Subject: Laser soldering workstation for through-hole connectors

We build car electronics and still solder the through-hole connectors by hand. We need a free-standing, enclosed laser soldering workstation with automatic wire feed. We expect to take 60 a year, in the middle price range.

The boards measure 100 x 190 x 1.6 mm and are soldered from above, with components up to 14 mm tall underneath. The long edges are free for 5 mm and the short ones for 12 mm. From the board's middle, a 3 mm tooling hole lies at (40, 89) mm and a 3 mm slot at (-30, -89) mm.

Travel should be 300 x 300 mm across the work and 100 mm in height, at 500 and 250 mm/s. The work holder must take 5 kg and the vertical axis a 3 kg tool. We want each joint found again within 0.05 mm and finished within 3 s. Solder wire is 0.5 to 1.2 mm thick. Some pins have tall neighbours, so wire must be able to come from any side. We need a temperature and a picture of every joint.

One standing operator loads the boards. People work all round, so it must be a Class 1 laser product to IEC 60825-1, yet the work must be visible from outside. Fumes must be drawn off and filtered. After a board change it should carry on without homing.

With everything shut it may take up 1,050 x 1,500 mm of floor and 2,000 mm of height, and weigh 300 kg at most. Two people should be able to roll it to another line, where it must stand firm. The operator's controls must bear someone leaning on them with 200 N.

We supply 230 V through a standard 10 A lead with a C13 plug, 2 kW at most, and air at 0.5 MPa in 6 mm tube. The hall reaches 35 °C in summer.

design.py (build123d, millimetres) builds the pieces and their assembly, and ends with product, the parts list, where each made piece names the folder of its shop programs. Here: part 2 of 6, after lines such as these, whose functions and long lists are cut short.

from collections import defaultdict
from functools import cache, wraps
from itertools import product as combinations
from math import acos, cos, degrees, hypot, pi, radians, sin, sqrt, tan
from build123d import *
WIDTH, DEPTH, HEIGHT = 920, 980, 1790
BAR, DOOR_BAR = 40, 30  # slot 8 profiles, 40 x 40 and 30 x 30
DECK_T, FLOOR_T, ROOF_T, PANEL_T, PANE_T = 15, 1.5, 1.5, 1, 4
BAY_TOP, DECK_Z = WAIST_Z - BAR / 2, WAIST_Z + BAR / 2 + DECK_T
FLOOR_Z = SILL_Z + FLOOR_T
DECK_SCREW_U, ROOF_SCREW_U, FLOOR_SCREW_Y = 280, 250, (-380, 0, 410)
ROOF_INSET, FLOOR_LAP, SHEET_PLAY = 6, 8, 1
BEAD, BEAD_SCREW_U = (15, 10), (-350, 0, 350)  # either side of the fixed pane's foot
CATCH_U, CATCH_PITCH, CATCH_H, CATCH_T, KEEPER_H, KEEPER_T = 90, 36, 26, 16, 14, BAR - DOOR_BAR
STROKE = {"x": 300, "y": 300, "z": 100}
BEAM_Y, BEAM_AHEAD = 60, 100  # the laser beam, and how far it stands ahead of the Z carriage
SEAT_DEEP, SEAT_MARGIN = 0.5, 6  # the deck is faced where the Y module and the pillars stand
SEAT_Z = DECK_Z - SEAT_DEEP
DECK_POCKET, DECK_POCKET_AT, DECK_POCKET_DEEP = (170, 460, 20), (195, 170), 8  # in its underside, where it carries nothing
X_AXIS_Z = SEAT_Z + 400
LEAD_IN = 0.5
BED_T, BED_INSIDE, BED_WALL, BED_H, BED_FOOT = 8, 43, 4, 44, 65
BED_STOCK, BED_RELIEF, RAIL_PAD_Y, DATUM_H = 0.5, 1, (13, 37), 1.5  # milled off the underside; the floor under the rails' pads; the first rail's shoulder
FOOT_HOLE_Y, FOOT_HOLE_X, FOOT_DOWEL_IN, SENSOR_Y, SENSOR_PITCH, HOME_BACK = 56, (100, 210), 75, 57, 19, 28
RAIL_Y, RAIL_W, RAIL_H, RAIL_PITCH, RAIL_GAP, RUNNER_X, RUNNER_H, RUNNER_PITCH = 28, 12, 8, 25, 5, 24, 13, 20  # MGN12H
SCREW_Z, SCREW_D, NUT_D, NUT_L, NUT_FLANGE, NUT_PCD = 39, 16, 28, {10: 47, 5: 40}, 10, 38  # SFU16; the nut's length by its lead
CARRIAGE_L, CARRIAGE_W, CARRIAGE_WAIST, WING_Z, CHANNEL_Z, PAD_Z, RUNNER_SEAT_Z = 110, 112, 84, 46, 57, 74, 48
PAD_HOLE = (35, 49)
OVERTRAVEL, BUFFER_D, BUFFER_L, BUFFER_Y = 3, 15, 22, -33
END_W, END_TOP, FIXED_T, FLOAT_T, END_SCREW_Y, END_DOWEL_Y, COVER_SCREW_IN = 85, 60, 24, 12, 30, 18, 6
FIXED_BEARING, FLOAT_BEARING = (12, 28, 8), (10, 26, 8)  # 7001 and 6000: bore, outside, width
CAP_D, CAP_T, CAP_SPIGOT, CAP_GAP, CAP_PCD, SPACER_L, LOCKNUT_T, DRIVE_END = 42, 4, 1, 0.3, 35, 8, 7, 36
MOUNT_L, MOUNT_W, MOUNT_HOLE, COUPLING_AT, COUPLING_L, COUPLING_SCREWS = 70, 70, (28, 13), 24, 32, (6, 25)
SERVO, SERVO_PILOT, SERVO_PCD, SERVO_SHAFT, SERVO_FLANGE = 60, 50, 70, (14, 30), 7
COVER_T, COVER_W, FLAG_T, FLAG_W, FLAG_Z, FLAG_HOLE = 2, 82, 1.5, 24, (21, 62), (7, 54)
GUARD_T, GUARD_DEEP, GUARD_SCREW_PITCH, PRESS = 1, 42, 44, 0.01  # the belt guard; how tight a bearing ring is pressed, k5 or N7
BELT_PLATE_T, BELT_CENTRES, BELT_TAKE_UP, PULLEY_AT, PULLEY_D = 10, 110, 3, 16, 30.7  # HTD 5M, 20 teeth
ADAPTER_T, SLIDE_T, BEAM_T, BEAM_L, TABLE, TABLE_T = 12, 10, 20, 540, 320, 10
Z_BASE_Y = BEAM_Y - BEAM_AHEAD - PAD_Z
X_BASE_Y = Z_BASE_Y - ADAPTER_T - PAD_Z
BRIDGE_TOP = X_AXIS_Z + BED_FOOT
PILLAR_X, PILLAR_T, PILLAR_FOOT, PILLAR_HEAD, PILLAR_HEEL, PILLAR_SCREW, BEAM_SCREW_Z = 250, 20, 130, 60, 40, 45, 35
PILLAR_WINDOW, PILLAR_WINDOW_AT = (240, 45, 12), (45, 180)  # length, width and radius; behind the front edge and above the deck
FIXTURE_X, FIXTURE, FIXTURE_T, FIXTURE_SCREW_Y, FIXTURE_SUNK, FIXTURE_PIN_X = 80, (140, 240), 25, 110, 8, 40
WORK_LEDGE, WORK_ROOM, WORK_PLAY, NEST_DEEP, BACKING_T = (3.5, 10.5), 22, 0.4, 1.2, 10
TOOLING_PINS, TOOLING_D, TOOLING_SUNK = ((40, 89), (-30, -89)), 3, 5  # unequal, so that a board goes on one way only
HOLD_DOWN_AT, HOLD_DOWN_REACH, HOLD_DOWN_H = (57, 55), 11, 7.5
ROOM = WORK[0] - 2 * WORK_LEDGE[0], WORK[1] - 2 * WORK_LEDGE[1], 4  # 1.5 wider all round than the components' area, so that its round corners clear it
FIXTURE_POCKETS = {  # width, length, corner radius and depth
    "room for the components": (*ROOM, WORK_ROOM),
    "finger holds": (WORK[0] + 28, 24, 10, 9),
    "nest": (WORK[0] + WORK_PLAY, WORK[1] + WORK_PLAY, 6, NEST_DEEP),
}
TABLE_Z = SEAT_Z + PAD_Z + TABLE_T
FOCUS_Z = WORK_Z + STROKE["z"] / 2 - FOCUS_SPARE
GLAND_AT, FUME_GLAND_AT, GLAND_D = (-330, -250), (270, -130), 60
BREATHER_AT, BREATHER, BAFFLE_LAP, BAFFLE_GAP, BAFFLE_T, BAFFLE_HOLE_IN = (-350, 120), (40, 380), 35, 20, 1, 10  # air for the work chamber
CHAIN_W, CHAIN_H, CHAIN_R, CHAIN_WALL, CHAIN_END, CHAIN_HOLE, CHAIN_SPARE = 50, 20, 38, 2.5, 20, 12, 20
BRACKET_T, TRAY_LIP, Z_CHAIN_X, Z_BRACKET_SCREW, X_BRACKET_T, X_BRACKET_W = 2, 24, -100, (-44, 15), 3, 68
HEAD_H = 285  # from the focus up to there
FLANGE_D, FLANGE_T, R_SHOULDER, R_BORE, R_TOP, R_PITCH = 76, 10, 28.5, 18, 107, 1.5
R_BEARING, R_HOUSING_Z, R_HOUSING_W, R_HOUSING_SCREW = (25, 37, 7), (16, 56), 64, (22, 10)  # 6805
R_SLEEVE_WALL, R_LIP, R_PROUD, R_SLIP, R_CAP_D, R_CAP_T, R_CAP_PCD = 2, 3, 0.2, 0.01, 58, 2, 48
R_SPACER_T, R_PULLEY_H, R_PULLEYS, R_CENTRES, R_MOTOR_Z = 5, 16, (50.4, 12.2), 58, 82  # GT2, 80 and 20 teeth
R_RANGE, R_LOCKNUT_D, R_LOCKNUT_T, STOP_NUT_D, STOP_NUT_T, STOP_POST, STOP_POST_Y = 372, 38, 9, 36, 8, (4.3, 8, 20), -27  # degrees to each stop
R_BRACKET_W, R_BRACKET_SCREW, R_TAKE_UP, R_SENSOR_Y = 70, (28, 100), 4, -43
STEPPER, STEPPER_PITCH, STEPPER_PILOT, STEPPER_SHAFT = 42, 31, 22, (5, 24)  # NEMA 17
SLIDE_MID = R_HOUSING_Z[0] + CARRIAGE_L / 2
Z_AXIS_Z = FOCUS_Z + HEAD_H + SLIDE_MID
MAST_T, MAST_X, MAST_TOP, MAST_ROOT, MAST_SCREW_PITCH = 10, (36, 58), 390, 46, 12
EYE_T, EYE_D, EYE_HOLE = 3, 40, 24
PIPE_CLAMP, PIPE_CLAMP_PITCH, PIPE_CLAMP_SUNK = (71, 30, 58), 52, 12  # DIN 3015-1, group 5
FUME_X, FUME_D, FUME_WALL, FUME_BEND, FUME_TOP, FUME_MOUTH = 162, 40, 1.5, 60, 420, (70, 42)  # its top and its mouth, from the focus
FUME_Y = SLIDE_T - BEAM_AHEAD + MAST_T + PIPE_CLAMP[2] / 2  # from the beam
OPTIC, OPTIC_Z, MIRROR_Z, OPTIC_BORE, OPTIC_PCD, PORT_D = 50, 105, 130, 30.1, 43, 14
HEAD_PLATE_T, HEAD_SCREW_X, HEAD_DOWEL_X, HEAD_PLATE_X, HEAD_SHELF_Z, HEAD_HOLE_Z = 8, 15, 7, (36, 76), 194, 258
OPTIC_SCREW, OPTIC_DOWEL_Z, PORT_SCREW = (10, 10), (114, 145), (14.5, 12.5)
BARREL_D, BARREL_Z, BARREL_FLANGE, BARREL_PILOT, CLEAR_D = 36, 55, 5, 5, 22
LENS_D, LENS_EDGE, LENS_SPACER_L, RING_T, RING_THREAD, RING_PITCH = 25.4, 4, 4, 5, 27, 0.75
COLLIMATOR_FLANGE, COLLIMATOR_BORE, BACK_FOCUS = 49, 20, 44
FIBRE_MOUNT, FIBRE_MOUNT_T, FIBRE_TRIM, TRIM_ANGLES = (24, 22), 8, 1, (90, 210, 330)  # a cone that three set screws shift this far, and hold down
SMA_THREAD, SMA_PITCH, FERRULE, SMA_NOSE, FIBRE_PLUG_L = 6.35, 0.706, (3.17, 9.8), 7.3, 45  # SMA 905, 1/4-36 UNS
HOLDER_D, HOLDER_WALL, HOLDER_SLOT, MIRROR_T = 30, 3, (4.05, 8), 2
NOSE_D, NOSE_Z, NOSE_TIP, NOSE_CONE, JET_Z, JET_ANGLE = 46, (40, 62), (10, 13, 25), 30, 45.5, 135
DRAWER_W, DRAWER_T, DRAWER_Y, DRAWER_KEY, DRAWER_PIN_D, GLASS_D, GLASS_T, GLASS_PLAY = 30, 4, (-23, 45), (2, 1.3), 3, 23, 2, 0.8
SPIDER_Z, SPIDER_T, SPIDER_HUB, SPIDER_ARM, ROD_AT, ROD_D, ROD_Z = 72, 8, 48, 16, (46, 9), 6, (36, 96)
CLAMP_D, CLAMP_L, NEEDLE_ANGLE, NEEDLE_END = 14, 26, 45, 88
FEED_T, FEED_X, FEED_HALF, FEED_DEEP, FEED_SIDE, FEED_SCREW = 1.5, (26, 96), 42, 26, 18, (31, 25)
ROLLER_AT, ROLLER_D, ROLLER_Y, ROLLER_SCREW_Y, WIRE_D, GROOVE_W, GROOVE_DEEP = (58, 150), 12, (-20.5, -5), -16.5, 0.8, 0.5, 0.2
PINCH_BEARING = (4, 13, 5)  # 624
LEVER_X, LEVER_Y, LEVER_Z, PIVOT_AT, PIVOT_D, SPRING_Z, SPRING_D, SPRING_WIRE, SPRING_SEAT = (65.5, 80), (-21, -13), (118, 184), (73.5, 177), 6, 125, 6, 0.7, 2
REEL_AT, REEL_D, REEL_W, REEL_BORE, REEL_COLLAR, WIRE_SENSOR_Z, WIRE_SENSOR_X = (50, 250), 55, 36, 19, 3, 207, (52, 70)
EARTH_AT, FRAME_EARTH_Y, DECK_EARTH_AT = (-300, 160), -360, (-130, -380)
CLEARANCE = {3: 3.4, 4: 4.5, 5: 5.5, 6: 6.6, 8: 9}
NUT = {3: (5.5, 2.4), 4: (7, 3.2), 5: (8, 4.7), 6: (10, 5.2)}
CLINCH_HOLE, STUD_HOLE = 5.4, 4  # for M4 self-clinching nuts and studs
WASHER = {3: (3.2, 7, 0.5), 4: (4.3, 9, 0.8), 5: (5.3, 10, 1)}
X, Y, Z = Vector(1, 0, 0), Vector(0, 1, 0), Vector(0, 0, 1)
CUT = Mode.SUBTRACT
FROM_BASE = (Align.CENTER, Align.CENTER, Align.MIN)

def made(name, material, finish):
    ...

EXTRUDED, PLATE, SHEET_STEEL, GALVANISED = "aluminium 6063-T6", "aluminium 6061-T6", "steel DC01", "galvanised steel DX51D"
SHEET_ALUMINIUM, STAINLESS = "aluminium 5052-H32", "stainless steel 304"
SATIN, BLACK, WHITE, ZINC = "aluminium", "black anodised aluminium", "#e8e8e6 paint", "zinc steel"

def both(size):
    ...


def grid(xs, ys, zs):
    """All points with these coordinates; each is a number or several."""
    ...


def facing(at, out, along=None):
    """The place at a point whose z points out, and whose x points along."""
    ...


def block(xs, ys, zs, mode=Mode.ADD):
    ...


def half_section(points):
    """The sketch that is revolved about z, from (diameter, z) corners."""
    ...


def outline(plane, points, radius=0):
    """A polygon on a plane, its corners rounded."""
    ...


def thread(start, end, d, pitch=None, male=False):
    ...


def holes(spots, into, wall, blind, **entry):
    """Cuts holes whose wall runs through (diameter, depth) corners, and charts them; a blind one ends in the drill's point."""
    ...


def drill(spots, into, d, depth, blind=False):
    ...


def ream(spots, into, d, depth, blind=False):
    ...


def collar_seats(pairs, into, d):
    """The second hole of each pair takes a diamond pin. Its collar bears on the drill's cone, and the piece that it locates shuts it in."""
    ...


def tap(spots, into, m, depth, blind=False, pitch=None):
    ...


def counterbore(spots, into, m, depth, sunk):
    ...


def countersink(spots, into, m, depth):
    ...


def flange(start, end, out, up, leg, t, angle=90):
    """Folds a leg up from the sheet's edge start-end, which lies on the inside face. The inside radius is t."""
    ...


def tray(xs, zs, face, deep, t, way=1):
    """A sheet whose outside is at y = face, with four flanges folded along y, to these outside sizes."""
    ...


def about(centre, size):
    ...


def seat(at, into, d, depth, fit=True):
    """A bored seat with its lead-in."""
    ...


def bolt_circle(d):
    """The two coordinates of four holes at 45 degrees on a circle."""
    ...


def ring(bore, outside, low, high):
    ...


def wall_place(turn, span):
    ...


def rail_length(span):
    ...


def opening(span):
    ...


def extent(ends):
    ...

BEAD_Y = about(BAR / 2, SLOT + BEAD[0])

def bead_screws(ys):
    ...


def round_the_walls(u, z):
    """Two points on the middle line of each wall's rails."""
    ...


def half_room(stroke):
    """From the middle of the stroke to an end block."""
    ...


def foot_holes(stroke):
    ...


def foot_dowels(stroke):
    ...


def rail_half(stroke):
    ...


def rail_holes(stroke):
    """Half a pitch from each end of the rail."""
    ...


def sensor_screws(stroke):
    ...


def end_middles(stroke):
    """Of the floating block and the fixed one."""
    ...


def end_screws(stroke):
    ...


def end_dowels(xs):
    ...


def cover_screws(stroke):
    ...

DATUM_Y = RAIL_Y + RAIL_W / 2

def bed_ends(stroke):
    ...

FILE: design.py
def bed_section(x=0):
    """As it is extruded, with stock under it and on the two pads."""
    outside, floor, pad, (inner, outer) = BED_INSIDE + BED_WALL, BED_T - BED_RELIEF, BED_T + DATUM_H, RAIL_PAD_Y
    half = [(BED_FOOT, -BED_STOCK), (BED_FOOT, BED_T), (outside, BED_T), (outside, BED_H), (BED_INSIDE, BED_H), (BED_INSIDE, floor)]
    half += [(outer, floor), (outer, pad), (inner, pad), (inner, floor)]
    return outline(Plane.YZ.offset(x), half + [(-y, z) for y, z in reversed(half)], 0.4)


def bed(stroke):
    """Underside, pads and shoulder are milled. The first rail is set against the shoulder, the second by running the carriage along it."""
    ends, pad = bed_ends(stroke), (BED_T, BED_T + DATUM_H)
    with BuildPart() as channel:
        extrude(bed_section(ends[0]), extent(ends), dir=X)
        block(ends, both(BED_FOOT), (-BED_STOCK, 0), CUT)
        block(ends, (-RAIL_PAD_Y[1], DATUM_Y), pad, CUT)
        for run in zip(ends, both(rail_half(stroke))):
            block(run, (DATUM_Y, RAIL_PAD_Y[1]), pad, CUT)
        drill(foot_holes(stroke), -Z, CLEARANCE[6], BED_T)
        tap(grid(rail_holes(stroke), both(RAIL_Y), BED_T) + sensor_screws(stroke), -Z, 3, BED_T)
        countersink(end_screws(stroke), Z, 5, BED_T)
        ream([at - Z * BED_T for at in end_dowels(end_middles(stroke))], Z, 4, BED_T)
        collar_seats([at for x in end_middles(stroke) for at in end_dowels(x)], -Z, 4)
        ream(foot_dowels(stroke), Z, 6, BED_T)
    return channel.part


@made("Long bed", EXTRUDED, BLACK)
def make_long_bed():
    return bed(STROKE["x"])


@made("Short bed", EXTRUDED, BLACK)
def make_short_bed():
    return bed(STROKE["z"])


def cover(stroke):
    with BuildPart() as sheet:
        with BuildSketch(Plane.XY.offset(END_TOP)):
            RectangleRounded(2 * (half_room(stroke) + FLOAT_T), COVER_W, 2)
        extrude(amount=COVER_T)
        drill(cover_screws(stroke), -Z, CLEARANCE[3], COVER_T)
    return sheet.part


@made("Long cover", SHEET_ALUMINIUM, BLACK)
def make_long_cover():
    return cover(STROKE["x"])


@made("Short cover", SHEET_ALUMINIUM, BLACK)
def make_short_cover():
    return cover(STROKE["z"])


CARRIAGE_Z = BED_T + RUNNER_H
RUNNER_SCREWS = [at + step for at in grid(both(RUNNER_X), both(RAIL_Y), CHANNEL_Z) for step in grid(both(RUNNER_PITCH / 2), both(RUNNER_PITCH / 2), 0)]
NUT_SCREWS = [at + Z * SCREW_Z for at in grid(CARRIAGE_L / 2, bolt_circle(NUT_PCD), bolt_circle(NUT_PCD))]
PAD_SCREWS, PAD_DOWELS = grid(both(PAD_HOLE[0]), both(PAD_HOLE[1]), PAD_Z), grid(0, both(PAD_HOLE[1]), PAD_Z)
FLAG_SCREWS = grid(both(FLAG_HOLE[0]), CARRIAGE_W / 2, FLAG_HOLE[1])


@made("Carriage", PLATE, SATIN)
def make_carriage():
    """Its two pads rise past the cover."""
    wing, waist = CARRIAGE_W / 2, CARRIAGE_WAIST / 2
    half = [(waist, CARRIAGE_Z), (waist, WING_Z), (wing, WING_Z), (wing, PAD_Z), (waist, PAD_Z), (waist, CHANNEL_Z)]
    with BuildPart() as carriage:
        extrude(outline(Plane.YZ, half + [(-y, z) for y, z in reversed(half)]), CARRIAGE_L / 2, both=True)
        drill([(CARRIAGE_L / 2, 0, SCREW_Z)], -X, SCREW_D + 4, CARRIAGE_L)
        seat((CARRIAGE_L / 2, 0, SCREW_Z), -X, NUT_D + 0.2, max(NUT_L.values()) + 1, fit=False)
        tap(NUT_SCREWS, -X, 5, 11, blind=True)
        counterbore(RUNNER_SCREWS, -Z, 3, CHANNEL_Z - CARRIAGE_Z, CHANNEL_Z - RUNNER_SEAT_Z)
        tap(PAD_SCREWS, -Z, 5, 14, blind=True)
        ream(PAD_DOWELS, -Z, 4, 8, blind=True)
        collar_seats(PAD_DOWELS, -Z, 4)
        tap(FLAG_SCREWS, -Y, 3, 6, blind=True)
    return carriage.part


MOUNT_SCREWS = [at + Z * SCREW_Z for at in grid(0, both(MOUNT_HOLE[0]), both(MOUNT_HOLE[1]))]
CAP_SCREWS = [at + Z * SCREW_Z for at in grid(0, bolt_circle(CAP_PCD), bolt_circle(CAP_PCD))]
FIXED_SEAT = 2 * FIXED_BEARING[2] + CAP_SPIGOT - CAP_GAP


def end_block(thick):
    """Its outer face is x = 0. A dowel and a diamond pin set it on the bed, in line with the other block."""
    block((-thick, 0), both(END_W / 2), (BED_T, END_TOP))
    tap(grid(-thick / 2, both(END_SCREW_Y), BED_T), Z, 5, 10, blind=True)
    ream(end_dowels(-thick / 2), Z, 4, 8, blind=True)
    tap(grid(COVER_SCREW_IN - thick, both(END_SCREW_Y), END_TOP), -Z, 3, 7, blind=True)


@made("Fixed block", PLATE, BLACK)
def make_fixed_block():
    with BuildPart() as end:
        end_block(FIXED_T)
        drill([(0, 0, SCREW_Z)], -X, FIXED_BEARING[1] - 5, FIXED_T)
        seat((0, 0, SCREW_Z), -X, FIXED_BEARING[1], FIXED_SEAT)
        tap(CAP_SCREWS, -X, 3, 7, blind=True)
        tap(MOUNT_SCREWS, -X, 5, 11, blind=True)
        tap([(-FIXED_T, BUFFER_Y, SCREW_Z)], X, 4, 9, blind=True)
    return end.part


@made("Floating block", PLATE, BLACK)
def make_floating_block():
    """The outer ring slides in its H7 seat as the screw warms."""
    with BuildPart() as end:
        end_block(FLOAT_T)
        drill([(0, 0, SCREW_Z)], -X, FLOAT_BEARING[1] - 4, FLOAT_T)
        seat((0, 0, SCREW_Z), -X, FLOAT_BEARING[1], FLOAT_BEARING[2] + 2.5)
        tap([(0, -BUFFER_Y, SCREW_Z)], -X, 4, FLOAT_T)
    return end.part


@made("Bearing cap", PLATE, BLACK)
def make_bearing_cap():
    """Its spigot clamps the outer rings; its flange stands clear of the block, so that it always can."""
    spigot, relief = FIXED_BEARING[1] - 0.05, FIXED_BEARING[1] - 4
    with BuildPart() as cap:
        revolve(half_section([(SCREW_D + 2, CAP_T), (CAP_D - 1, CAP_T), (CAP_D, CAP_T - LEAD_IN), (CAP_D, 0), (spigot, 0), (spigot, -CAP_SPIGOT), (relief, -CAP_SPIGOT), (relief, 0), (SCREW_D + 2, 0)]), Axis.Z)
        drill(grid(bolt_circle(CAP_PCD), bolt_circle(CAP_PCD), CAP_T), -Z, CLEARANCE[3], CAP_T)
    return cap.part


@made("Bearing spacer", STAINLESS, "stainless steel")
def make_bearing_spacer():
    with BuildPart() as spacer:
        ring(FIXED_BEARING[0] + 0.1, SCREW_D, 0, SPACER_L)
    return spacer.part


def servo_screws(x, y=0):
    return [at + Vector(0, y, SCREW_Z) for at in grid(x, bolt_circle(SERVO_PCD), bolt_circle(SERVO_PCD))]


@made("Motor mount", PLATE, BLACK)
def make_motor_mount():
    """Centred on the bearing cap at x = 0; takes a 60 mm servo flange."""
    with BuildPart() as mount:
        block((0, MOUNT_L), both(MOUNT_W / 2), about(SCREW_Z, SERVO))
        seat((0, 0, SCREW_Z), X, CAP_D + 0.1, MOUNT_L / 2, fit=False)
        seat((MOUNT_L, 0, SCREW_Z), -X, SERVO_PILOT + 0.05, 4, fit=False)
        seat((MOUNT_L - 4, 0, SCREW_Z), -X, CAP_D + 0.1, MOUNT_L / 2 - 4, fit=False)
        counterbore([at + X * MOUNT_L for at in MOUNT_SCREWS], -X, 5, MOUNT_L, MOUNT_L - 40)
        tap(servo_screws(MOUNT_L), -X, 5, 11, blind=True)
        drill(grid([COUPLING_AT + x for x in COUPLING_SCREWS], 0, SCREW_Z + SERVO / 2), -Z, 6, (SERVO - CAP_D) / 2 + 1)
    return mount.part


BELT_PLATE_Y, BELT_PLATE_Z = about(BELT_CENTRES / 2, BELT_CENTRES + MOUNT_W + 10), about(SCREW_Z, SERVO + 2)
GUARD_SCREWS = [(grid(BELT_PLATE_T / 2, y, about(SCREW_Z, GUARD_SCREW_PITCH)), way) for y, way in zip(BELT_PLATE_Y, (Y, -Y))]


@made("Belt plate", PLATE, BLACK)
def make_belt_plate():
    """Carries the Y motor beside its module; the slots set the belt's tension."""
    with BuildPart() as plate:
        with BuildSketch(Plane.YZ):
            with Locations((BELT_CENTRES / 2, SCREW_Z)):
                RectangleRounded(extent(BELT_PLATE_Y), extent(BELT_PLATE_Z), 3)
            with Locations((BELT_CENTRES, SCREW_Z)):
                SlotCenterToCenter(BELT_TAKE_UP, SERVO_PILOT + 0.3, mode=CUT)
                with Locations(*grid(bolt_circle(SERVO_PCD), bolt_circle(SERVO_PCD), 0)):
                    SlotCenterToCenter(BELT_TAKE_UP, CLEARANCE[5], mode=CUT)
        extrude(amount=BELT_PLATE_T)
        seat((BELT_PLATE_T, 0, SCREW_Z), -X, CAP_D + 0.1, BELT_PLATE_T, fit=False)
        drill([at + X * BELT_PLATE_T for at in MOUNT_SCREWS], -X, CLEARANCE[5], BELT_PLATE_T)
        for spots, way in GUARD_SCREWS:
            tap(spots, way, 3, 6.5, blind=True)
    return plate.part


@made("Belt guard", SHEET_STEEL, "#e8c414 paint")
def make_belt_guard():
    """A tray that slips over the belt plate; x runs along the plate, y away from its open side."""
    t = GUARD_T
    with BuildPart() as guard:
        tray((-BELT_PLATE_Y[1] - t, t - BELT_PLATE_Y[0]), (BELT_PLATE_Z[0] - t - 0.3, BELT_PLATE_Z[1] + t + 0.3), GUARD_DEEP, GUARD_DEEP, t, way=-1)
        for spots, way in GUARD_SCREWS:
            drill([(-at.Y, at.X, at.Z) for at in spots], X * way.Y, CLEARANCE[3], t)
    return guard.part


@made("Sensor flag", SHEET_STEEL, ZINC)
def make_sensor_flag():
    with BuildPart() as flag:
        with BuildSketch(Plane.XZ.offset(-CARRIAGE_W / 2)):
            with Locations((0, sum(FLAG_Z) / 2)):
                RectangleRounded(FLAG_W, extent(FLAG_Z), 2)
        extrude(amount=-FLAG_T)
        drill(FLAG_SCREWS, Y, CLEARANCE[3], FLAG_T)
    return flag.part


# ---------------------------------------------------------------- deck, bridge and table, in the product's coordinates
MODULE = {
    "y": facing((0, BEAM_Y, SEAT_Z), Z, -Y),
    "x": facing((0, X_BASE_Y, X_AXIS_Z), Y, -X),
    "z": facing((0, Z_BASE_Y, Z_AXIS_Z), Y, Z),
}
PILLAR_Y = X_BASE_Y - BEAM_T  # the pillars' front edge
X_CHAIN_Y, X_CHAIN_Z = GLAND_AT[1], BRIDGE_TOP + BRACKET_T + CHAIN_H / 2


def moved(at, spots, by=Vector()):
    return [(at * Pos(spot + by)).position for spot in spots]


def under_module(axis):
    return moved(MODULE[axis], foot_holes(STROKE[axis]), Z * -BED_T)


def module_dowels(axis):
    return moved(MODULE[axis], foot_dowels(STROKE[axis]))


def on_carriage(axis, spots, thick):
    return moved(MODULE[axis], spots, Z * thick)


def pillar_screws(xs):
    return grid(xs, about(PILLAR_Y - PILLAR_FOOT / 2, 2 * PILLAR_SCREW), SEAT_Z)


def pillar_dowels(xs):
    return grid(xs, PILLAR_Y - PILLAR_FOOT / 2, SEAT_Z)


def beam_screws(xs, y):
    return grid(xs, y, about(X_AXIS_Z, 2 * BEAM_SCREW_Z))


def tray_screws(xs, z):
    return grid(xs, about(X_CHAIN_Y, 2 * CHAIN_HOLE), z)


def catch_place(hand, level):
    return Pos(hand * CATCH_U, BAR, DECK_Z if level == "upper" else FLOOR_Z)


def catch_holes(level, walls):
    spots = grid(both(CATCH_PITCH / 2), CATCH_T / 2, 0)
    return [at for wall in walls for hand in (-1, 1) for at in moved(wall_place(*wall) * catch_place(hand, level), spots)]


BAFFLE = [size + 2 * BAFFLE_LAP for size in BREATHER]
BAFFLE_Z = DECK_Z - DECK_T - BAFFLE_GAP - BAFFLE_T


def baffle_screws(z):
    return grid(*(about(at, size - 2 * BAFFLE_HOLE_IN) for at, size in zip(BREATHER_AT, BAFFLE)), z)


@made("Light baffle", SHEET_STEEL, "black paint")
def make_light_baffle():
    """Hangs under the deck's air slot: air passes round it, and stray laser light ends on it."""
    with BuildPart() as baffle:
        with BuildSketch(Plane.XY.offset(BAFFLE_Z)):
            with Locations(BREATHER_AT):
                RectangleRounded(*BAFFLE, 5)
        extrude(amount=BAFFLE_T)
        drill(baffle_screws(BAFFLE_Z), Z, CLEARANCE[4], BAFFLE_T)
    return baffle.part


def deck_seat(middle, wide, long):
    return middle, (wide + 2 * SEAT_MARGIN, long + 2 * SEAT_MARGIN, 10)


DECK_SEATS = [deck_seat(Vector(0, BEAM_Y - sum(bed_ends(STROKE["y"])) / 2, DECK_Z), 2 * BED_FOOT, extent(bed_ends(STROKE["y"])))]
DECK_SEATS += [deck_seat(at + Z * SEAT_DEEP, PILLAR_T, PILLAR_FOOT) for at in pillar_dowels(both(PILLAR_X))]
DECK_POCKETS = grid(both(DECK_POCKET_AT[0]), DECK_POCKET_AT[1], DECK_Z - DECK_T)
GLANDS = [Vector(*at, DECK_Z) for at in (GLAND_AT, FUME_GLAND_AT)]


@made("Deck", PLATE, "#6e675f paint")
def make_deck():
    """Its edge shows between the jambs. The three seats are faced in one set-up; they, the holes and the earth lug's seat are masked from the powder."""
    play, under_seat = 2 * SHEET_PLAY, DECK_T - SEAT_DEEP
    with BuildPart() as deck:
        with BuildSketch(Plane.XY.offset(DECK_Z)):
            Rectangle(opening(WIDTH) - play, DEPTH)
            Rectangle(WIDTH, opening(DEPTH) - play)
            Rectangle(rail_length(WIDTH) - play, rail_length(DEPTH) - play)
            with Locations(BREATHER_AT):
                SlotOverall(BREATHER[1], BREATHER[0], rotation=90, mode=CUT)
        extrude(amount=-DECK_T)
        for at, size in DECK_SEATS:
            with BuildSketch(Plane(at, x_dir=X)):
                RectangleRounded(*size)
            extrude(amount=-SEAT_DEEP, mode=CUT)
        with BuildSketch(*(Plane(at, x_dir=X) for at in DECK_POCKETS)):
            RectangleRounded(*DECK_POCKET)
        extrude(amount=DECK_POCKET_DEEP, mode=CUT)
        tap(baffle_screws(DECK_Z) + moved(wall_place(270, DEPTH), bead_screws(BEAD_Y), Z * -BEAD[1]), -Z, 4, DECK_T)
        tap([(*DECK_EARTH_AT, DECK_Z)], -Z, 6, DECK_T)
        countersink(round_the_walls(DECK_SCREW_U, DECK_Z), -Z, 6, DECK_T)
        tap(catch_holes("upper", [(0, WIDTH), (90, DEPTH), (180, WIDTH)]), -Z, 4, DECK_T)
        tap(under_module("y"), -Z, 6, under_seat)
        drill(pillar_screws(both(PILLAR_X)), -Z, CLEARANCE[8], under_seat)
        ream(pillar_dowels(both(PILLAR_X)) + module_dowels("y"), -Z, 6, 10, blind=True)
        collar_seats(module_dowels("y"), -Z, 6)
        drill(GLANDS, -Z, GLAND_D, DECK_T)
    return deck.part


PILLAR_WINDOW_MID = Vector(0, PILLAR_Y - PILLAR_WINDOW_AT[0], SEAT_Z + PILLAR_WINDOW_AT[1])


@made("Bridge pillar", PLATE, BLACK)
def make_bridge_pillar():
    back = PILLAR_Y - PILLAR_FOOT
    corners = [(PILLAR_Y, SEAT_Z), (PILLAR_Y, BRIDGE_TOP), (PILLAR_Y - PILLAR_HEAD, BRIDGE_TOP), (back, SEAT_Z + PILLAR_HEEL), (back, SEAT_Z)]
    with BuildPart() as pillar:
        extrude(outline(Plane.YZ, corners), PILLAR_T / 2, both=True)
        with BuildSketch(Plane.YZ):
            with Locations((PILLAR_WINDOW_MID.Y, PILLAR_WINDOW_MID.Z)):
                RectangleRounded(*PILLAR_WINDOW, 90)
        extrude(amount=PILLAR_T / 2, both=True, mode=CUT)
        tap(pillar_screws(0), Z, 8, 23, blind=True)
        ream(pillar_dowels(0), Z, 6, 12, blind=True)
        tap(beam_screws(0, PILLAR_Y), -Y, 8, 22, blind=True)
        ream([(0, PILLAR_Y, X_AXIS_Z)], -Y, 6, 12, blind=True)
        tap(tray_screws(0, BRIDGE_TOP), -Z, 4, 10, blind=True)
    return pillar.part


@made("Bridge beam", PLATE, BLACK)
def make_bridge_beam():
    with BuildPart() as beam:
        block(both(BEAM_L / 2), (PILLAR_Y, X_BASE_Y), about(X_AXIS_Z, 2 * BED_FOOT))
        counterbore(beam_screws(both(PILLAR_X), X_BASE_Y), -Y, 8, BEAM_T, 9)
        ream(grid(both(PILLAR_X), X_BASE_Y, X_AXIS_Z) + module_dowels("x"), -Y, 6, BEAM_T)
        collar_seats(module_dowels("x"), -Y, 6)
        tap(under_module("x"), -Y, 6, BEAM_T)
    return beam.part


ADAPTER_Y = Z_BASE_Y - ADAPTER_T
X_BRACKET_Z = X_CHAIN_Z + 2 * CHAIN_R - CHAIN_H / 2  # the face on which the chain's moving end sits
X_BRACKET_SCREWS = grid(both(CHAIN_HOLE), ADAPTER_Y, X_BRACKET_Z - 20)


def z_bracket_screws(y):
    return grid(Z_BRACKET_SCREW[0], y, about(Z_AXIS_Z, 2 * Z_BRACKET_SCREW[1]))


@made("Adapter plate", PLATE, BLACK)
def make_adapter_plate():
    """Between the X carriage and the Z module."""
    low, high = X_AXIS_Z - BED_FOOT, Z_AXIS_Z + FOOT_HOLE_X[0] + 12
    with BuildPart() as plate:
        with BuildSketch(Plane.XZ.offset(-Z_BASE_Y)):
            with Locations((0, (low + high) / 2)):
                RectangleRounded(2 * BED_FOOT, high - low, 3)
        extrude(amount=ADAPTER_T)
        counterbore(on_carriage("x", PAD_SCREWS, ADAPTER_T), -Y, 5, ADAPTER_T, 6)
        ream(on_carriage("x", PAD_DOWELS, ADAPTER_T), -Y, 4, ADAPTER_T)
        tap(under_module("z"), -Y, 6, ADAPTER_T)
        ream(module_dowels("z"), -Y, 6, ADAPTER_T)
        collar_seats(module_dowels("z"), -Y, 6)
        tap([at + Y * ADAPTER_T for at in X_BRACKET_SCREWS] + z_bracket_screws(Z_BASE_Y), -Y, 4, ADAPTER_T)
    return plate.part


FIXTURE_SPOTS = grid(both(FIXTURE_X), BEAM_Y, TABLE_Z)
FIXTURE_SCREWS = grid(0, both(FIXTURE_SCREW_Y), 0)
FIXTURE_PINS = [Vector(FIXTURE_PIN_X, FIXTURE_SCREW_Y), Vector(-FIXTURE_PIN_X, -FIXTURE_SCREW_Y)]
TOOLING_SPOTS = [Vector(*at, FIXTURE_T - NEST_DEEP) for at in TOOLING_PINS]
HOLD_DOWNS = grid(both(HOLD_DOWN_AT[0]), both(HOLD_DOWN_AT[1]), FIXTURE_T)


@made("Table", PLATE, BLACK)
def make_table():
    with BuildPart() as table:
        with BuildSketch(Plane.XY.offset(TABLE_Z)):
            with Locations((0, BEAM_Y)):
                RectangleRounded(TABLE, TABLE, 10)
        extrude(amount=-TABLE_T)
        countersink(on_carriage("y", PAD_SCREWS, TABLE_T), -Z, 5, TABLE_T)
        ream(on_carriage("y", PAD_DOWELS, TABLE_T), -Z, 4, TABLE_T)
        pins = [at + pin for at in FIXTURE_SPOTS for pin in FIXTURE_PINS]
        ream(pins, -Z, 4, 7, blind=True)
        collar_seats(pins, -Z, 4)
        tap([at + hole for at in FIXTURE_SPOTS for hole in FIXTURE_SCREWS], -Z, 5, TABLE_T)
    return table.part


@made("Fixture", PLATE, SATIN)
def make_fixture():
    """A nest for one board, solder side up: two pins locate it, four hold-downs keep it on its ledge, and a pad holds its components up."""
    with BuildPart() as nest:
        with BuildSketch():
            RectangleRounded(*FIXTURE, 5)
        extrude(amount=FIXTURE_T)
        for *size, depth in FIXTURE_POCKETS.values():
            with BuildSketch(Plane.XY.offset(FIXTURE_T)):
                RectangleRounded(*size)
            extrude(amount=-depth, mode=CUT)
        counterbore([at + Z * FIXTURE_T for at in FIXTURE_SCREWS], -Z, 5, FIXTURE_T, FIXTURE_SUNK)
        ream([at + Z * FIXTURE_T for at in FIXTURE_PINS], -Z, 4, FIXTURE_T)
        ream(TOOLING_SPOTS, -Z, TOOLING_D, TOOLING_SUNK, blind=True)
        tap(HOLD_DOWNS, -Z, 4, 8, blind=True)
    return nest.part


@made("Backing pad", "foam", "dark grey rubber")
def make_backing_pad():
    """The components sink into it by a third of its thickness, and are pressed against the board until they are soldered."""
    with BuildPart() as pad:
        with BuildSketch():
            RectangleRounded(ROOM[0] - 2 * SHEET_PLAY, ROOM[1] - 2 * SHEET_PLAY, ROOM[2])
        extrude(amount=BACKING_T)
    return pad.part


@made("Chain tray", SHEET_STEEL, ZINC)
def make_chain_tray():
    t, top = BRACKET_T, BRIDGE_TOP + BRACKET_T
    back, front = about(X_CHAIN_Y, CHAIN_W + 4)
    with BuildPart() as channel:
        block(both(BEAM_L / 2), (back, front), (BRIDGE_TOP, top))
        for y, out in ((back, -Y), (front, Y)):
            flange((-BEAM_L / 2, y, top), (BEAM_L / 2, y, top), out, Z, TRAY_LIP - 2 * t, t)
        drill(tray_screws(both(PILLAR_X), top), -Z, CLEARANCE[4], t)
        drill(tray_screws(0, top), -Z, CLINCH_HOLE, t)
    return channel.part


@made("X chain bracket", "mild steel S235", ZINC)
def make_x_chain_bracket():
    t, half, under = X_BRACKET_T, X_BRACKET_W / 2, X_BRACKET_Z - X_BRACKET_T
    with BuildPart() as bracket:
        block(both(half), (X_CHAIN_Y - CHAIN_W / 2, ADAPTER_Y - 2 * t), (under, X_BRACKET_Z))
        flange((-half, ADAPTER_Y - 2 * t, under), (half, ADAPTER_Y - 2 * t, under), Y, -Z, 24, t)
        drill(X_BRACKET_SCREWS, -Y, CLEARANCE[4], t)
        drill(tray_screws(0, X_BRACKET_Z), -Z, CLINCH_HOLE, t)
    return bracket.part


Z_CHAIN_SCREWS = grid(about(Z_CHAIN_X, 2 * CHAIN_HOLE), 0, Z_AXIS_Z)


@made("Z chain bracket", SHEET_STEEL, ZINC)
def make_z_chain_bracket():
    left, right = Z_CHAIN_X - CHAIN_W / 2, Z_BRACKET_SCREW[0] + 8
    with BuildPart() as bracket:
        with BuildSketch(Plane.XZ):
            with Locations(((left + right) / 2, Z_AXIS_Z)):
                RectangleRounded(right - left, 2 * Z_BRACKET_SCREW[1] + 16, 3)
        extrude(amount=-BRACKET_T)
        drill(z_bracket_screws(0), Y, CLEARANCE[4], BRACKET_T)
        drill(Z_CHAIN_SCREWS, Y, CLINCH_HOLE, BRACKET_T)
    return bracket.part


# ---------------------------------------------------------------- R axis
R_PLACE = Pos(0, BEAM_Y, FOCUS_Z + HEAD_H)
SLIDE_Y = SLIDE_T - BEAM_AHEAD  # the slide plate's front
R_HOUSING_SCREWS = grid(both(R_HOUSING_SCREW[0]), SLIDE_Y, about(sum(R_HOUSING_Z) / 2, 2 * R_HOUSING_SCREW[1]))
R_BRACKET_SCREWS = grid(both(R_BRACKET_SCREW[0]), SLIDE_Y, R_BRACKET_SCREW[1])
R_SENSOR_SCREWS = grid(0, (R_SENSOR_Y - 10, R_SENSOR_Y - 22), R_HOUSING_Z[0])
R_MOTOR_SCREWS = grid(both(STEPPER_PITCH / 2), about(-R_CENTRES, STEPPER_PITCH), R_MOTOR_Z - BRACKET_T)
R_CAP_Z = R_HOUSING_Z[1] + R_PROUD  # the upper bearing stands proud, so that the cap always clamps it
R_CAP_SCREWS = grid(bolt_circle(R_CAP_PCD), bolt_circle(R_CAP_PCD), R_HOUSING_Z[1])
R_BEARING_Z = R_HOUSING_Z[0] + R_LIP, R_CAP_Z - R_BEARING[2]
R_RIM = R_BEARING[1] - 2 * R_SLEEVE_WALL  # the bore of lip, sleeve and cap: they touch the outer rings only
R_NUT_Z = R_CAP_Z + R_SPACER_T + R_PULLEY_H
STOP_TRAVEL = R_PITCH * R_RANGE / 360
STOP_NUT_Z = R_NUT_Z + R_LOCKNUT_T + STOP_TRAVEL
STOP_POST_AT = Vector(0, STOP_POST_Y, R_MOTOR_Z)
MAST_SCREWS = grid(-Z_BRACKET_SCREW[0], SLIDE_Y, about(SLIDE_MID, 2 * Z_BRACKET_SCREW[1]))
PIPE_CLAMP_SCREWS = grid(about(FUME_X, PIPE_CLAMP_PITCH), SLIDE_Y + MAST_T, SLIDE_MID)
EYE_SCREWS = grid(about(sum(MAST_X) / 2, MAST_SCREW_PITCH), SLIDE_Y + MAST_T / 2, MAST_TOP)
HEAD_PLATE_Y = -OPTIC / 2 - HEAD_PLATE_T / 2  # its middle


def on_slide(spots):
    return moved(R_PLACE.inverse(), spots)


@made("Slide plate", PLATE, BLACK)
def make_slide_plate():
    with BuildPart() as plate:
        with BuildSketch(Plane.XZ.offset(-SLIDE_Y)):
            with Locations((0, SLIDE_MID)):
                RectangleRounded(CARRIAGE_W + 4, CARRIAGE_L, 3)
        extrude(amount=SLIDE_T)
        counterbore(on_slide(on_carriage("z", PAD_SCREWS, SLIDE_T)), -Y, 5, SLIDE_T, 5.5)
        ream(on_slide(on_carriage("z", PAD_DOWELS, SLIDE_T)), -Y, 4, SLIDE_T)
        drill(R_HOUSING_SCREWS, -Y, CLEARANCE[5], SLIDE_T)
        tap(R_BRACKET_SCREWS + on_slide(z_bracket_screws(BEAM_Y + SLIDE_Y)), -Y, 4, SLIDE_T)
        tap(MAST_SCREWS, -Y, 5, SLIDE_T)
    return plate.part

@made("R housing", PLATE, BLACK)
def make_r_housing():
    """Bearing, sleeve and bearing slip into its H7 bore from above, onto the lip."""
    (low, high), outside = R_HOUSING_Z, R_BEARING[1]
    with BuildPart() as housing:
        with BuildSketch(Plane.XY.offset(low)):
            Circle(R_HOUSING_W / 2)
            Rectangle(R_HOUSING_W, -SLIDE_Y, align=(Align.CENTER, Align.MAX))
        extrude(amount=high - low)
        seat((0, 0, high), -Z, outside, high - low - R_LIP)
        seat((0, 0, low), Z, R_RIM, R_LIP, fit=False)
        tap(R_CAP_SCREWS, -Z, 3, 8, blind=True)
        tap(R_HOUSING_SCREWS, Y, 5, 12, blind=True)
        tap(R_SENSOR_SCREWS, Z, 3, 8, blind=True)
    return housing.part


@made("R sleeve", PLATE, SATIN)
def make_r_sleeve():
    """Between the two outer rings."""
    with BuildPart() as sleeve:
        ring(R_RIM, R_BEARING[1] - 0.05, R_BEARING_Z[0] + R_BEARING[2], R_BEARING_Z[1])
    return sleeve.part


@made("R bearing cap", SHEET_STEEL, ZINC)
def make_r_bearing_cap():
    """Clamps the outer rings and the sleeve on the housing's lip."""
    with BuildPart() as cap:
        with BuildSketch(Plane.XY.offset(R_CAP_Z)):
            Circle(R_CAP_D / 2)
            Circle(R_RIM / 2, mode=CUT)
        extrude(amount=R_CAP_T)
        drill([at + Z * R_PROUD for at in R_CAP_SCREWS], Z, CLEARANCE[3], R_CAP_T)
    return cap.part


@made("R shaft", "aluminium 7075-T6", BLACK)
def make_r_shaft():
    """Hollow, for the fibre, the cables and the air hose. It slips through the inner rings, so that the locknut can take out their play."""
    d, low, c = R_BEARING[0] - R_SLIP, R_BEARING_Z[0], LEAD_IN
    with BuildPart() as shaft:
        outside = [(FLANGE_D - 2 * c, 0), (FLANGE_D, c), (FLANGE_D, FLANGE_T - c), (FLANGE_D - 2 * c, FLANGE_T), (R_SHOULDER, FLANGE_T), (R_SHOULDER, low), (d, low), (d, R_TOP - 1), (d - 2, R_TOP)]
        revolve(half_section([(R_BORE + 2, 0), *outside, (R_BORE + 1, R_TOP), (R_BORE, R_TOP - c), (R_BORE, 1)]), Axis.Z)
        thread((0, 0, R_TOP), (0, 0, R_NUT_Z - 2), R_BEARING[0], R_PITCH, male=True)
        drill(grid(both(HEAD_SCREW_X), HEAD_PLATE_Y, FLANGE_T), -Z, CLEARANCE[4], FLANGE_T)
        ream(grid(both(HEAD_DOWEL_X), HEAD_PLATE_Y, FLANGE_T), -Z, 4, FLANGE_T)
        tap([(0, FLANGE_D / 2, FLANGE_T / 2)], -Y, 4, 9, blind=True)
    return shaft.part


@made("R spacer", STAINLESS, "stainless steel")
def make_r_spacer():
    with BuildPart() as spacer:
        ring(R_BEARING[0] + 0.1, R_SHOULDER, 0, R_SPACER_T)
    return spacer.part


@made("R motor bracket", SHEET_STEEL, ZINC)
def make_r_motor_bracket():
    """The slots set the belt's tension; its front edge carries the stop nut's post."""
    t, half, root = BRACKET_T, R_BRACKET_W / 2, SLIDE_Y + 2 * BRACKET_T
    with BuildPart() as bracket:
        block(both(half), (root, STOP_POST_Y + 6), (R_MOTOR_Z - t, R_MOTOR_Z))
        flange((-half, root, R_MOTOR_Z), (half, root, R_MOTOR_Z), -Y, Z, 24, t)
        with BuildSketch(Plane.XY.offset(R_MOTOR_Z)):
            with Locations((0, -R_CENTRES)):
                SlotCenterToCenter(R_TAKE_UP, STEPPER_PILOT + 0.4, 90)
                with GridLocations(STEPPER_PITCH, STEPPER_PITCH, 2, 2):
                    SlotCenterToCenter(R_TAKE_UP, CLEARANCE[3], 90)
        extrude(amount=-t, mode=CUT)
        drill(R_BRACKET_SCREWS, Y, CLEARANCE[4], t)
        drill([STOP_POST_AT], -Z, CLEARANCE[4], t)
    return bracket.part


@made("R stop nut", "acetal (POM)", "white plastic")
def make_r_stop_nut():
    """Its post keeps it from turning, so it travels on the shaft's thread, and meets a locknut just past one turn either way."""
    top, post = STOP_NUT_Z + STOP_NUT_T, STOP_POST[1]
    with BuildPart() as nut:
        with BuildSketch(Plane.XY.offset(STOP_NUT_Z)) as pear:
            Circle(STOP_NUT_D / 2)
            SlotCenterPoint((0, STOP_POST_Y / 2), (0, STOP_POST_Y), post + 7)
            fillet([v for v in pear.vertices() if abs(hypot(v.X, v.Y) - STOP_NUT_D / 2) < 0.01 and v.Y < -1], 6)
        extrude(amount=STOP_NUT_T)
        tap([(0, 0, top)], -Z, R_BEARING[0], STOP_NUT_T, pitch=R_PITCH)
        drill([(0, STOP_POST_Y, top)], -Z, post + 0.5, STOP_NUT_T)
    return nut.part


@made("Mast", PLATE, BLACK)
def make_mast():
    """On the slide plate: its arm carries the fume pipe, and its upright the loom's eye."""
    (left, right), (low, high), (tip_low, tip_high) = MAST_X, about(SLIDE_MID, MAST_ROOT), about(SLIDE_MID, PIPE_CLAMP[1])
    tip = FUME_X + PIPE_CLAMP[0] / 2
    corners = [(left, low), (right, low), (tip, tip_low), (tip, tip_high), (right, high), (right, MAST_TOP), (left, MAST_TOP)]
    with BuildPart() as mast:
        extrude(outline(Plane.XZ.offset(-SLIDE_Y), corners), MAST_T, dir=Y)
        fillet(mast.edges().filter_by(Axis.Y).sort_by_distance((right, SLIDE_Y, high))[0], 20)
        drill(MAST_SCREWS, Y, CLEARANCE[5], MAST_T)
        tap(PIPE_CLAMP_SCREWS, -Y, 6, MAST_T)
        tap(EYE_SCREWS, -Z, 4, 11, blind=True)
    return mast.part


@made("Loom eye", SHEET_ALUMINIUM, BLACK)
def make_loom_eye():
    """Holds the fibre and the head's cables over the R shaft; they twist between here and the head."""
    (left, right), side = MAST_X, Vector(-SLIDE_Y, sum(MAST_X) / 2).normalized() * (EYE_D / 2 - 1)
    corners = [(left, SLIDE_Y), (right, SLIDE_Y), (right, SLIDE_Y + MAST_T), (side.X, side.Y), (-side.X, -side.Y)]
    with BuildPart() as arm:
        with BuildSketch(Plane.XY.offset(MAST_TOP)):
            Polygon(*corners, align=None)
            Circle(EYE_D / 2)
            Circle(EYE_HOLE / 2, mode=CUT)
        extrude(amount=EYE_T)
        drill(EYE_SCREWS, Z, CLEARANCE[4], EYE_T)
    return arm.part


FUME_WAY = Vector(FUME_X, FUME_Y).normalized()  # from the beam toward the pipe
FUME_END, FUME_START = Vector(FUME_X, FUME_Y, FUME_TOP), FUME_WAY * FUME_MOUTH[0] + Z * FUME_MOUTH[1]


@made("Fume pipe", "aluminium 6063-T4", SATIN)
def make_fume_pipe():
    """About the focus. It stays outside all that turns with the head, and draws 90 m3/h: 0.7 m/s along the board at the joint."""
    corner = Vector(FUME_X, FUME_Y, FUME_MOUTH[1])
    with BuildPart() as pipe:
        with BuildLine() as path:
            FilletPolyline(FUME_END, corner, FUME_START, radius=FUME_BEND)
        with BuildSketch(Plane(FUME_END, x_dir=FUME_WAY)):
            Circle(FUME_D / 2)
            Circle(FUME_D / 2 - FUME_WALL, mode=CUT)
        sweep(path=path.line)
    return pipe.part


# ---------------------------------------------------------------- optical head
# The fibre ends on the R axis. Its light goes straight down through collimator, dichroic mirror and lens, and makes a spot of 0.5;
# the mirror, in parallel light, turns what comes back from the joint aside to the pyrometer and the camera.
FOCUS, FACE = Vector(0, BEAM_Y, FOCUS_Z), OPTIC / 2
OPTIC_SCREWS = grid(both(OPTIC_SCREW[0]), -FACE, about(MIRROR_Z, 2 * OPTIC_SCREW[1]))
OPTIC_DOWELS, HEAD_DOWELS = grid(0, -FACE, OPTIC_DOWEL_Z), grid(both(HEAD_DOWEL_X), HEAD_PLATE_Y, HEAD_H)
PORT_SCREWS = grid(-FACE, both(PORT_SCREW[0]), about(MIRROR_Z, 2 * PORT_SCREW[1]))
FEED_SCREWS = grid(FEED_SCREW[0], -FACE, about(ROLLER_AT[1], 2 * FEED_SCREW[1]))
WIRE_SENSOR_SCREWS = grid(WIRE_SENSOR_X, -FACE, WIRE_SENSOR_Z)
REEL_SPOT = Vector(REEL_AT[0], -FACE, REEL_AT[1])
HOLDER_Z, DRAWER_Z = OPTIC_Z + BARREL_PILOT, BARREL_Z - DRAWER_T
DRAWER_SCREW_Z, DRAWER_PIN = DRAWER_Z + 1.6, Vector(0, (NOSE_D + DRAWER_PIN_D) / 2, DRAWER_Z)
LENS_CELL = RING_T + LENS_EDGE + LENS_SPACER_L  # from a barrel's mouth to its shoulder
OPTIC_TOP = OPTIC_Z + OPTIC
COLLIMATOR_Z = OPTIC_TOP - BARREL_PILOT
FIBRE_Z = COLLIMATOR_Z + LENS_CELL + BACK_FOCUS  # the fibre's end face
COLLIMATOR_TOP = FIBRE_Z + FERRULE[1] - SMA_NOSE
TRIM_WAYS, TRIM_Z = [X.rotate(Axis.Z, angle) for angle in TRIM_ANGLES], COLLIMATOR_TOP - FIBRE_MOUNT_T / 2
JET_WAY = Vector(cos(radians(JET_ANGLE)), sin(radians(JET_ANGLE)))
NEEDLE_WAY = Vector(cos(radians(NEEDLE_ANGLE)), 0, sin(radians(NEEDLE_ANGLE)))
ROD_WAY, ROD_R = Vector(ROD_AT).normalized(), hypot(*ROD_AT)


def optic_circle(z):
    return grid(bolt_circle(OPTIC_PCD), bolt_circle(OPTIC_PCD), z)


@made("Head plate", PLATE, BLACK)
def make_head_plate():
    (narrow, wide), t = HEAD_PLATE_X, HEAD_PLATE_T
    corners = [(-FACE, OPTIC_Z), (narrow, OPTIC_Z), (narrow, HEAD_SHELF_Z), (wide, HEAD_SHELF_Z), (wide, REEL_AT[1]), (narrow, HEAD_H), (-FACE, HEAD_H)]
    with BuildPart() as plate:
        extrude(outline(Plane.XZ.offset(FACE), corners, 6), t, dir=-Y)
        drill(OPTIC_SCREWS, -Y, CLEARANCE[4], t)
        ream(OPTIC_DOWELS, -Y, 4, t)
        drill([REEL_SPOT], -Y, CLEARANCE[6], t)
        drill([(0, -FACE, HEAD_HOLE_Z)], -Y, 22, t)  # for the feed motor's lead
        tap(FEED_SCREWS, -Y, 4, t)
        tap(WIRE_SENSOR_SCREWS, -Y, 3, t)
        tap(grid(both(HEAD_SCREW_X), HEAD_PLATE_Y, HEAD_H), -Z, 4, 11, blind=True)
        ream(HEAD_DOWELS, -Z, 4, 8, blind=True)
        collar_seats(HEAD_DOWELS, -Z, 4)
    return plate.part


@made("Optic body", PLATE, BLACK)
def make_optic_body():
    """One bore centres both barrels. A dowel and a diamond pin put it on the R axis; the dowel goes on, and clocks the mirror holder."""
    with BuildPart() as body:
        with BuildSketch(Plane.XY.offset(OPTIC_Z)) as square:
            Rectangle(OPTIC, OPTIC)
            chamfer(square.vertices(), 2)
        extrude(amount=OPTIC)
        seat((0, 0, OPTIC_Z), Z, OPTIC_BORE, OPTIC, fit=False)
        tap(optic_circle(OPTIC_Z), Z, 3, 6, blind=True)
        tap(optic_circle(OPTIC_TOP), -Z, 3, 6, blind=True)
        tap(OPTIC_SCREWS, Y, 4, 7, blind=True)
        ream(OPTIC_DOWELS, Y, 4, FACE - 14)
        collar_seats(OPTIC_DOWELS, Y, 4)
        tap(PORT_SCREWS, X, 3, 6, blind=True)
        drill([(-FACE, 0, MIRROR_Z)], X, PORT_D, FACE - 10)
        tap([(0, FACE, HOLDER_Z + 6)], -Y, 3, FACE - 14)
    return body.part


@made("Mirror holder", PLATE, BLACK)
def make_mirror_holder():
    """A tube milled to 45 degrees; the joint is seen through the hole in its tall side, and its slot goes over a dowel."""
    with BuildPart() as holder:
        ring(HOLDER_D - 2 * HOLDER_WALL, HOLDER_D, HOLDER_Z, MIRROR_Z + HOLDER_D)
        split(bisect_by=Plane((0, 0, MIRROR_Z), z_dir=X + Z), keep=Keep.BOTTOM)
        block(both(HOLDER_SLOT[0] / 2), (-HOLDER_D / 2, 0), (HOLDER_Z, HOLDER_Z + HOLDER_SLOT[1]), CUT)
        drill([(-HOLDER_D / 2, 0, MIRROR_Z)], X, PORT_D, HOLDER_WALL + 3)
    return holder.part


def lens_cell(mouth, clear):
    """The corners of a barrel's inside, from its shoulder down to its threaded mouth."""
    lens, shoulder, ring_top = LENS_D + 0.1, mouth + LENS_CELL, mouth + RING_T
    thread((0, 0, mouth), (0, 0, ring_top + 0.5), RING_THREAD, RING_PITCH)
    return [(clear, shoulder), (lens, shoulder), (lens, ring_top + 2.5), (RING_THREAD, ring_top + 2), (RING_THREAD, mouth)]


@made("Lens barrel", PLATE, BLACK)
def make_lens_barrel():
    c, flange_z, pilot = LEAD_IN, OPTIC_Z - BARREL_FLANGE, OPTIC_BORE - 0.05
    outside = [(BARREL_D - 2 * c, BARREL_Z), (BARREL_D, BARREL_Z + c), (BARREL_D, flange_z), (OPTIC, flange_z), (OPTIC, OPTIC_Z), (pilot, OPTIC_Z), (pilot, HOLDER_Z - c), (pilot - 2 * c, HOLDER_Z)]
    with BuildPart() as barrel:
        revolve(half_section([*outside, (CLEAR_D, HOLDER_Z), *lens_cell(BARREL_Z, CLEAR_D)]), Axis.Z)
        drill(optic_circle(OPTIC_Z), -Z, CLEARANCE[3], BARREL_FLANGE)
    return barrel.part


@made("Collimator barrel", PLATE, BLACK)
def make_collimator_barrel():
    """The fibre mount lies in its top."""
    c, flange_z, pilot, top = LEAD_IN, OPTIC_TOP + BARREL_FLANGE, OPTIC_BORE - 0.05, COLLIMATOR_TOP
    room, floor = FIBRE_MOUNT[0] + 2 * FIBRE_TRIM, top - FIBRE_MOUNT_T
    outside = [(pilot - 2 * c, COLLIMATOR_Z), (pilot, COLLIMATOR_Z + c), (pilot, OPTIC_TOP), (COLLIMATOR_FLANGE, OPTIC_TOP), (COLLIMATOR_FLANGE, flange_z), (BARREL_D, flange_z), (BARREL_D, top - c), (BARREL_D - 2 * c, top)]
    recess = [(room + 2 * c, top), (room, top - c), (room, floor), (COLLIMATOR_BORE, floor)]
    with BuildPart() as barrel:
        revolve(half_section(outside + recess + lens_cell(COLLIMATOR_Z, COLLIMATOR_BORE)), Axis.Z)
        drill(optic_circle(OPTIC_TOP), Z, CLEARANCE[3], BARREL_FLANGE)
        for way in TRIM_WAYS:
            tap([way * BARREL_D / 2 + Z * TRIM_Z], -way, 3, (BARREL_D - room) / 2 + 0.5)
    return barrel.part


@made("Fibre mount", "brass C360", "brass")
def make_fibre_mount():
    """Shifted until the spot stands still while R turns; takes an SMA 905 receptacle."""
    with BuildPart() as mount:
        revolve(half_section([(0, 0), (FIBRE_MOUNT[0], 0), (FIBRE_MOUNT[1], FIBRE_MOUNT_T), (0, FIBRE_MOUNT_T)]), Axis.Z)
        tap([(0, 0, FIBRE_MOUNT_T)], -Z, SMA_THREAD, FIBRE_MOUNT_T, pitch=SMA_PITCH)
    return mount.part


@made("Lens spacer", PLATE, BLACK)
def make_lens_spacer():
    """Bears on the rim of a lens's convex side."""
    with BuildPart() as spacer:
        ring(LENS_D - 2, LENS_D, 0, LENS_SPACER_L)
    return spacer.part


@made("Lens ring", PLATE, BLACK)
def make_lens_ring():
    """z = 0 is its barrel's mouth."""
    with BuildPart() as retainer:
        ring(CLEAR_D - 1, RING_THREAD, 0.2, RING_T)
        thread((0, 0, 0.2), (0, 0, RING_T), RING_THREAD, RING_PITCH, male=True)
        drill(grid(both(11.8), 0, 0.2), Z, 1.2, 2, blind=True)  # for a pin spanner
    return retainer.part


NOSE_SOCKET = BARREL_D + 0.1


def nose_profile():
    """Up its outside, and down its inside."""
    (low, high), (tip_bore, tip, tip_z), socket = NOSE_Z, NOSE_TIP, NOSE_SOCKET
    outside = [(tip, tip_z), (NOSE_CONE, low), (NOSE_D - 2, low), (NOSE_D, low + 1), (NOSE_D, high)]
    return outside, [(socket + 1, high), (socket, high - LEAD_IN), (socket, BARREL_Z), (CLEAR_D - 1, BARREL_Z), (CLEAR_D - 1, low + 1), (tip_bore, tip_z)]


@made("Nose", PLATE, BLACK)
def make_nose():
    """Takes the cover glass's drawer, one way up only, and blows air out along the beam."""
    (outside, inside), high, socket = nose_profile(), NOSE_Z[1], NOSE_SOCKET
    with BuildPart() as nose:
        revolve(half_section(outside + inside), Axis.Z)
        block(both(DRAWER_W / 2), both(NOSE_D), (DRAWER_Z + DRAWER_KEY[1], high), CUT)
        block((DRAWER_KEY[0] - DRAWER_W / 2, DRAWER_W / 2), both(NOSE_D), (DRAWER_Z, high), CUT)
        for way in (X, -X):
            tap([way * NOSE_D / 2 + Z * (BARREL_Z + high) / 2], -way, 3, (NOSE_D - socket) / 2 + 0.5)
        tap([(NOSE_D / 2, 0, DRAWER_SCREW_Z)], -X, 3, (NOSE_D - DRAWER_W) / 2)
        tap([JET_WAY * NOSE_D / 2 + Z * JET_Z], -JET_WAY, 5, (NOSE_D - CLEAR_D) / 2 + 1.5)
    return nose.part


@made("Glass drawer", PLATE, BLACK)
def make_glass_drawer():
    """Its rebate passes the nose's key, and its pin meets the nose when the glass is on the beam."""
    top = BARREL_Z - 0.1
    with BuildPart() as drawer:
        with BuildSketch(Plane.XY.offset(DRAWER_Z)):
            with Locations((0, sum(DRAWER_Y) / 2)):
                RectangleRounded(DRAWER_W - 0.1, extent(DRAWER_Y), 4)
        extrude(amount=top - DRAWER_Z)
        block((-DRAWER_W / 2, DRAWER_KEY[0] + 0.1 - DRAWER_W / 2), DRAWER_Y, (DRAWER_Z, DRAWER_Z + DRAWER_KEY[1] + 0.1), CUT)
        ream([(0, DRAWER_PIN.Y, top)], -Z, DRAWER_PIN_D, top - DRAWER_Z)
        drill([(0, 0, top)], -Z, CLEAR_D - 1, top - DRAWER_Z)
        holes([(0, 0, top)], -Z, [(GLASS_D + GLASS_PLAY, 0), (GLASS_D + GLASS_PLAY, GLASS_T + 0.4)], False, seat=True, fit=False)
        drill([(0, DRAWER_Y[1] - 9, top)], -Z, 8, top - DRAWER_Z)  # finger grip
    return drawer.part


SPIDER_MID = SPIDER_Z + SPIDER_T / 2


@made("Rod spider", PLATE, BLACK)
def make_rod_spider():
    """Clamped on the barrel; carries the needle's rod and the lamp's."""
    top = SPIDER_Z + SPIDER_T
    with BuildPart() as spider:
        with BuildSketch(Plane.XY.offset(SPIDER_Z)) as star:
            Circle(SPIDER_HUB / 2)
            SlotCenterPoint((0, 0), ROD_AT, SPIDER_ARM)
            fillet([v for v in star.vertices() if abs(hypot(v.X, v.Y) - SPIDER_HUB / 2) < 0.01], 6)
        extrude(amount=SPIDER_T)
        seat((0, 0, top), -Z, BARREL_D + 0.1, SPIDER_T, fit=False)
        for way in both(ROD_WAY):
            drill([way * ROD_R + Z * top], -Z, ROD_D + 0.1, SPIDER_T)
            tap([way * (ROD_R + SPIDER_ARM / 2) + Z * SPIDER_MID], -way, 3, (SPIDER_ARM - ROD_D) / 2 + 0.5)
        tap([Y * SPIDER_HUB / 2 + Z * SPIDER_MID], -Y, 4, (SPIDER_HUB - BARREL_D) / 2 + 0.5)
    return spider.part


@made("Rod", STAINLESS, "stainless steel")
def make_rod():
    with BuildPart() as rod:
        Cylinder(ROD_D / 2, extent(ROD_Z), align=FROM_BASE)
    return rod.part


CLAMP_WAY = Vector(NEEDLE_WAY.X, -NEEDLE_WAY.Z)


@made("Rod clamp", PLATE, SATIN)
def make_rod_clamp():
    """Two crossed holes, each with a set screw from its end: along y for the rod, slanted for the needle or the lamp."""
    half, off = CLAMP_L / 2, ROD_AT[1] / 2
    with BuildPart() as clamp:
        Cylinder(CLAMP_D / 2, CLAMP_L)
        chamfer(clamp.edges().filter_by(GeomType.CIRCLE), LEAD_IN)
        drill([(0, CLAMP_D / 2, off)], -Y, ROD_D + 0.1, CLAMP_D)
        drill([CLAMP_WAY * CLAMP_D / 2 - Z * off], -CLAMP_WAY, ROD_D + 0.1, CLAMP_D)
        for way in (Z, -Z):
            tap([way * half], -way, 4, half - off - 2)
    return clamp.part


# ---------------------------------------------------------------- wire feeder
FEED_Y = FEED_T - FACE  # the frame's inside face
FEED_Z = about(ROLLER_AT[1], 2 * FEED_HALF)
LEVER_MID = sum(LEVER_Y) / 2
WIRE_X, WIRE_Y = ROLLER_AT[0] + ROLLER_D / 2 + sqrt(WIRE_D**2 - GROOVE_W**2) / 2, LEVER_Y[1] + WASHER[4][2] + PINCH_BEARING[2] / 2
PINCH_AT = Vector(ROLLER_AT[0] + (ROLLER_D + PINCH_BEARING[1]) / 2, LEVER_Y[1], ROLLER_AT[1])
PIVOT = Vector(PIVOT_AT[0], FEED_Y, PIVOT_AT[1])
FEED_MOTOR_SCREWS = grid(about(ROLLER_AT[0], STEPPER_PITCH), FEED_Y, about(ROLLER_AT[1], STEPPER_PITCH))
SPRING_X = LEVER_X[1] - SPRING_SEAT, FEED_X[1] - FEED_T - NUT[3][1]
